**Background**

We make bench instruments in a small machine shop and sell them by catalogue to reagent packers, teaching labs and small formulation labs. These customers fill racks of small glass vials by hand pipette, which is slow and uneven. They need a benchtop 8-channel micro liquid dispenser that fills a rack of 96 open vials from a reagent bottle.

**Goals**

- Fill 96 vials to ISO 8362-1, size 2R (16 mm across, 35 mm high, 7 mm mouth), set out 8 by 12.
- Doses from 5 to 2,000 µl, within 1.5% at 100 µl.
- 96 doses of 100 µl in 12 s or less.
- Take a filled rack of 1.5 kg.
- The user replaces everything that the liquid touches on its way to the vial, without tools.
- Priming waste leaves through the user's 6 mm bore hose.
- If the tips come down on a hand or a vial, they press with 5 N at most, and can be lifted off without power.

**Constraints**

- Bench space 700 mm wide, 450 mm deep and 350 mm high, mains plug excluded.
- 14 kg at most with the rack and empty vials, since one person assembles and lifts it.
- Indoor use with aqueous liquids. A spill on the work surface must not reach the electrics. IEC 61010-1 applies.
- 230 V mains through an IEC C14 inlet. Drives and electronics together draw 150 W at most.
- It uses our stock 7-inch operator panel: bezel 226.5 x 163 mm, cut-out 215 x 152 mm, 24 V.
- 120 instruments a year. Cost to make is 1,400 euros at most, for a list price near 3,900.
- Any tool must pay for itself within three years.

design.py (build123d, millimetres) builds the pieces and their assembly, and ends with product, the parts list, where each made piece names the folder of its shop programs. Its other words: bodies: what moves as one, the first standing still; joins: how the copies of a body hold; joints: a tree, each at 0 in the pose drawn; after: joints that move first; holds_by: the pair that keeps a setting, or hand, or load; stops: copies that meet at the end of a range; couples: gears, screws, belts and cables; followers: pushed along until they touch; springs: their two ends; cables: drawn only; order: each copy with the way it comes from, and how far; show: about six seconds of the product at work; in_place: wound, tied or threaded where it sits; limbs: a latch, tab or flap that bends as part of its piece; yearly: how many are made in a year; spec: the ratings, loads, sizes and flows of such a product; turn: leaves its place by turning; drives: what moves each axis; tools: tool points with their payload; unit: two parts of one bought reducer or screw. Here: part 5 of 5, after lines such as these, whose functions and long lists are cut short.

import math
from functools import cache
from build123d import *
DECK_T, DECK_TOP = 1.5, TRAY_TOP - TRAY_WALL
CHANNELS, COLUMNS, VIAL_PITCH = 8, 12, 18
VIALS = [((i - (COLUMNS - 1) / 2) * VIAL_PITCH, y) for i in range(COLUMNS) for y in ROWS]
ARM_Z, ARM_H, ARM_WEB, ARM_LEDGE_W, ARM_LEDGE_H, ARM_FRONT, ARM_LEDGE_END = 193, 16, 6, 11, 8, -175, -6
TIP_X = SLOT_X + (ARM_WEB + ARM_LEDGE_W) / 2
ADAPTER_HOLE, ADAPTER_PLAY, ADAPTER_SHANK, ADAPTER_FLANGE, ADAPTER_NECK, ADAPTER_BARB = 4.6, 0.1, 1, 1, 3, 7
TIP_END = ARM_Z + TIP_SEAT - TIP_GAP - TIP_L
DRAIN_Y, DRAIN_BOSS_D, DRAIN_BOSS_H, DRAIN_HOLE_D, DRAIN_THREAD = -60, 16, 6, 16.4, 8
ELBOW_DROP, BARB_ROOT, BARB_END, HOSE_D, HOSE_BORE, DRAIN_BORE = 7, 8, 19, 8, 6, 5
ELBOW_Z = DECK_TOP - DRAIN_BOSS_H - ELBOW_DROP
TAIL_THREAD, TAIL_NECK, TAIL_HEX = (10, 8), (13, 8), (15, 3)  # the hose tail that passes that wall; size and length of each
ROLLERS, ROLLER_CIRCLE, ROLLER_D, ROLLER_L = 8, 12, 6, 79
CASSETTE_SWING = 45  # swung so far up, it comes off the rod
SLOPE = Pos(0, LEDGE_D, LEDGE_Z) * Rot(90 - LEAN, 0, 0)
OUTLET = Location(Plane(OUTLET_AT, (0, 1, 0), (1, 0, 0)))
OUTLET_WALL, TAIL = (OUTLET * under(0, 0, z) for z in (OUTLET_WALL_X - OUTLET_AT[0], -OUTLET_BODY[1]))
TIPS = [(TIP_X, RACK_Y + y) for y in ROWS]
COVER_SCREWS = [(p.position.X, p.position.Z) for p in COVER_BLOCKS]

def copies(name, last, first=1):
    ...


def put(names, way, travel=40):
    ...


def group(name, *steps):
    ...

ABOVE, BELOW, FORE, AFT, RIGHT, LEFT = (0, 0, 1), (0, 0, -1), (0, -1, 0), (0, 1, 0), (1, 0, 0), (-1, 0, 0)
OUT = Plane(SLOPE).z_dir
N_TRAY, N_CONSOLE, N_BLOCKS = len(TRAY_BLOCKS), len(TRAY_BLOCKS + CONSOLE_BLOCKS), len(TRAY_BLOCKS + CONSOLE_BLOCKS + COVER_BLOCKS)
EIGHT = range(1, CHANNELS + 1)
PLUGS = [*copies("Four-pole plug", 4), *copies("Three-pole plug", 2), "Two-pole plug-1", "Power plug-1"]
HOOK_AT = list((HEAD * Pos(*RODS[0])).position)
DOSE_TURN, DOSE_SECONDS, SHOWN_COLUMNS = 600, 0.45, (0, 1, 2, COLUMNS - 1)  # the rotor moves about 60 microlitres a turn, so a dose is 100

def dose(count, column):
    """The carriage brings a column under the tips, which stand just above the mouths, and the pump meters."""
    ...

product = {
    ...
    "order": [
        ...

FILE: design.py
        {"put": ["Power supply-1", "Pump driver-1", *copies("Slide driver", 2)], "path": [[0, 0, 20], [0, 160, 0]]},
        put(copies("Supply screw", 2), BELOW), put(copies("Driver screw", 6), ABOVE, 50),
        group("controller", {"put": ["Controller-1"]}, put(PLUGS, ABOVE)), put("@controller", ABOVE), put(copies("Board screw", 4), ABOVE),
        put("Earth lug-1", ABOVE), put("Lock washer-1", ABOVE), put("Earth nut-1", ABOVE),
        put("Earth lug-2", ABOVE), put("Earth lug-3", ABOVE), put("Lock washer-2", ABOVE), put("Earth nut-2", ABOVE),
        *(group(f"block {k}", {"put": [f"Shell block-{k}"]}, put(f"Insert-{k}", BELOW if k <= N_CONSOLE else AFT)) for k in range(1, N_BLOCKS + 1)),
        group("console", {"put": ["Console-1"]}, put([f"@block {k}" for k in range(N_TRAY + 1, N_CONSOLE + 1)], BELOW),
              put([f"@block {k}" for k in range(N_CONSOLE + 1, N_BLOCKS + 1)], AFT), put(["Blue panel-1", "Grommet-1"], FORE), put("Slot liner-1", FORE),
              put(copies("Panel sleeve", 4), AFT),
              put(["Touch panel-1", "Touch film-1", "Display-1"], OUT, 60),
              *({"put": copies("Screen clamp", last, last - 1), "path": [list(Plane(SLOPE).y_dir * s * 5), list(OUT * -40)]} for last, s in ((2, 1), (4, -1))),
              put(copies("Clamp screw", 4), -OUT)),
        put("Wall seal-1", ABOVE, 300), put("@console", ABOVE, 300), put(copies("Shell screw", N_CONSOLE, N_TRAY + 1), BELOW), put(copies("Panel screw", 4), FORE),
        group("deck", {"put": ["Deck-1"]}, put(copies("Deck stud", 4), BELOW), put(copies("Deck nut", 2), BELOW), put(copies("Deck post", 4), BELOW),
              put("Trough-1", ABOVE), put(copies("Trough seal", 2), ABOVE), put("Drip tray-1", ABOVE), put(copies("Sealing washer", 2), ABOVE),
              put(copies("Trough screw", 2), ABOVE), put("Drain elbow-1", BELOW)),
        {"put": ["@deck"], "path": [[0, 0, 60], [0, -140, 0]]}, put(copies("Deck screw", 4), BELOW),
        group("tray", {"put": ["Tray-1"]}, put([f"@block {k}" for k in range(1, N_TRAY + 1)], BELOW), put("Drain grommet-1", LEFT)),
        put("@tray", FORE, 130), put(copies("Shell screw", N_TRAY), BELOW), put("Hose tail-1", LEFT),
        group("nest", {"put": ["Nest-1"]}, put(copies("Rack pin", 2), ABOVE)), put("@nest", ABOVE), put(copies("Nest screw", 3), ABOVE),
        group("rotor", {"put": ["Rotor shaft-1"]}, put(copies("Cross pin", 2), RIGHT),
              group("rear disc", {"put": ["Rotor disc-2"]}, *(put([f"Roller inner ring-{k + ROLLERS}", f"Roller outer ring-{k + ROLLERS}"], FORE) for k in range(1, ROLLERS + 1))),
              group("front disc", {"put": ["Rotor disc-1"]}, *(put([f"Roller inner ring-{k}", f"Roller outer ring-{k}"], AFT) for k in range(1, ROLLERS + 1))),
              put("@rear disc", AFT), put(copies("Roller", ROLLERS), FORE, 100), put("@front disc", FORE),
              put(["Rotor inner ring-1", "Rotor outer ring-1"], FORE), put(["Rotor inner ring-2", "Rotor outer ring-2"], AFT)),
        group("head frame", {"put": ["Rear plate-1"]}, put([*copies("Tie rod", 2), "Catch bar-1"], FORE), put([*copies("Rod screw", 4, 3), "Catch screw-1"], AFT), put("Head gasket-1", AFT)),
        # The rotor slides in without force; the slot in its front end shows how its tang stands, and turns it into the coupling
        put("@head frame", FORE), put(copies("Head screw", 2), FORE, 120), put("@rotor", FORE, 140),
        group("head front", {"put": ["Front plate-1"]}, put("Head face-1", FORE)), put("@head front", FORE), put(copies("Rod screw", 2), FORE),
        *(group(f"latch {k}", {"put": [f"Latch-{k}"]}, put(f"Latch spring-{k}", LEFT)) for k in EIGHT),
        *(group(f"cassette {k}", {"put": [f"Cassette-{k}"]}, put([f"Squeeze cam-{k}", f"@latch {k}"], AFT), put(f"Cam spring-{k}", AFT),
                put([f"Cam pin-{k}", f"Latch pin-{k}"], AFT), put([f"Pump tube-{k}", *copies("Tube collar", 2 * k, 2 * k - 1)], FORE)) for k in EIGHT),
        # A cassette hooks under the left tie rod, and swings down until its latch, turned aside by its lead-in, springs under the catch bar
        *({"put": [f"@cassette {k}" for k in EIGHT[first::2]], "turn": {"at": HOOK_AT, "axis": FORE, "angle": CASSETTE_SWING}, "path": [[0.6, 0, -7], [-90, 0, 0]]}
          for first in (0, 1)),
        put("Tip arm-1", FORE), put(copies("Arm screw", 2), AFT, 170),
        put(copies("Tip adapter", CHANNELS), ABOVE), put("Tip strip-1", ABOVE), put(copies("Thumb screw", 2), ABOVE), put(copies("Tip", CHANNELS), BELOW, 15),
        group("rear", {"put": ["Rear cover-1"]}, put("Earth stud-1", AFT), put("Earth lug-4", FORE), put("Lock washer-3", FORE), put("Earth nut-3", FORE),
              put("Mains inlet-1", AFT), put(copies("Inlet screw", 2), AFT), put(copies("Inlet nut", 2), FORE),
              put(["Fan-1", "Cable clip-5"], FORE), put(copies("Fan screw", 4), AFT), put(copies("Fan nut", 4), FORE)),
        put("@rear", AFT, 50), put(copies("Cover screw", len(COVER_SCREWS)), AFT),
        group("rack", {"put": ["Rack floor-1"]}, put(copies("Rack spacer", 6), ABOVE), put("Rack guide-1", ABOVE), put(copies("Rack post", 6), ABOVE),
              put(copies("Rack floor screw", 6), BELOW), put("Rack top-1", ABOVE), put(copies("Rack screw", 6), ABOVE)),
        put("@rack", ABOVE), put(copies("Vial", len(VIALS)), ABOVE),
    ],
    "show": [{"move": {"pump": DOSE_TURN}, "seconds": DOSE_SECONDS, "steady": True},
             *(step for count, column in enumerate(SHOWN_COLUMNS) for step in dose(count, column)), {"move": {"lift": 0, "carriage": 0}, "seconds": 1.8}],
    "spec": {"size": [609, 375, 300], "grams": 11200, "volts": 230, "watts": 150,
             "loads": [{"on": "Nest-1", "newtons": 15}, {"joint": "pump", "newton_metres": 1.2}], "flows": [
        {"of": "water", "bar": 1, "bore": 0.4, "in": [*TIPS[0], ARM_Z + ARM_LEDGE_H + ADAPTER_BARB - 1], "out": [*TIPS[0], TIP_END + 1]},
        {"of": "water", "bar": 0, "bore": 4, "in": [TIP_X, DRAIN_Y, DECK_TOP + 1], "out": [TIP_X - BARB_END + 1, DRAIN_Y, ELBOW_Z]},
        {"of": "water", "bar": 0, "bore": 4, "in": list((OUTLET * Pos(0, 0, BARB_END)).position),
         "out": list((TAIL * Pos(0, 0, TAIL_NECK[1] + TAIL_HEX[1] + BARB_END - BARB_ROOT - 1)).position)}]},
}
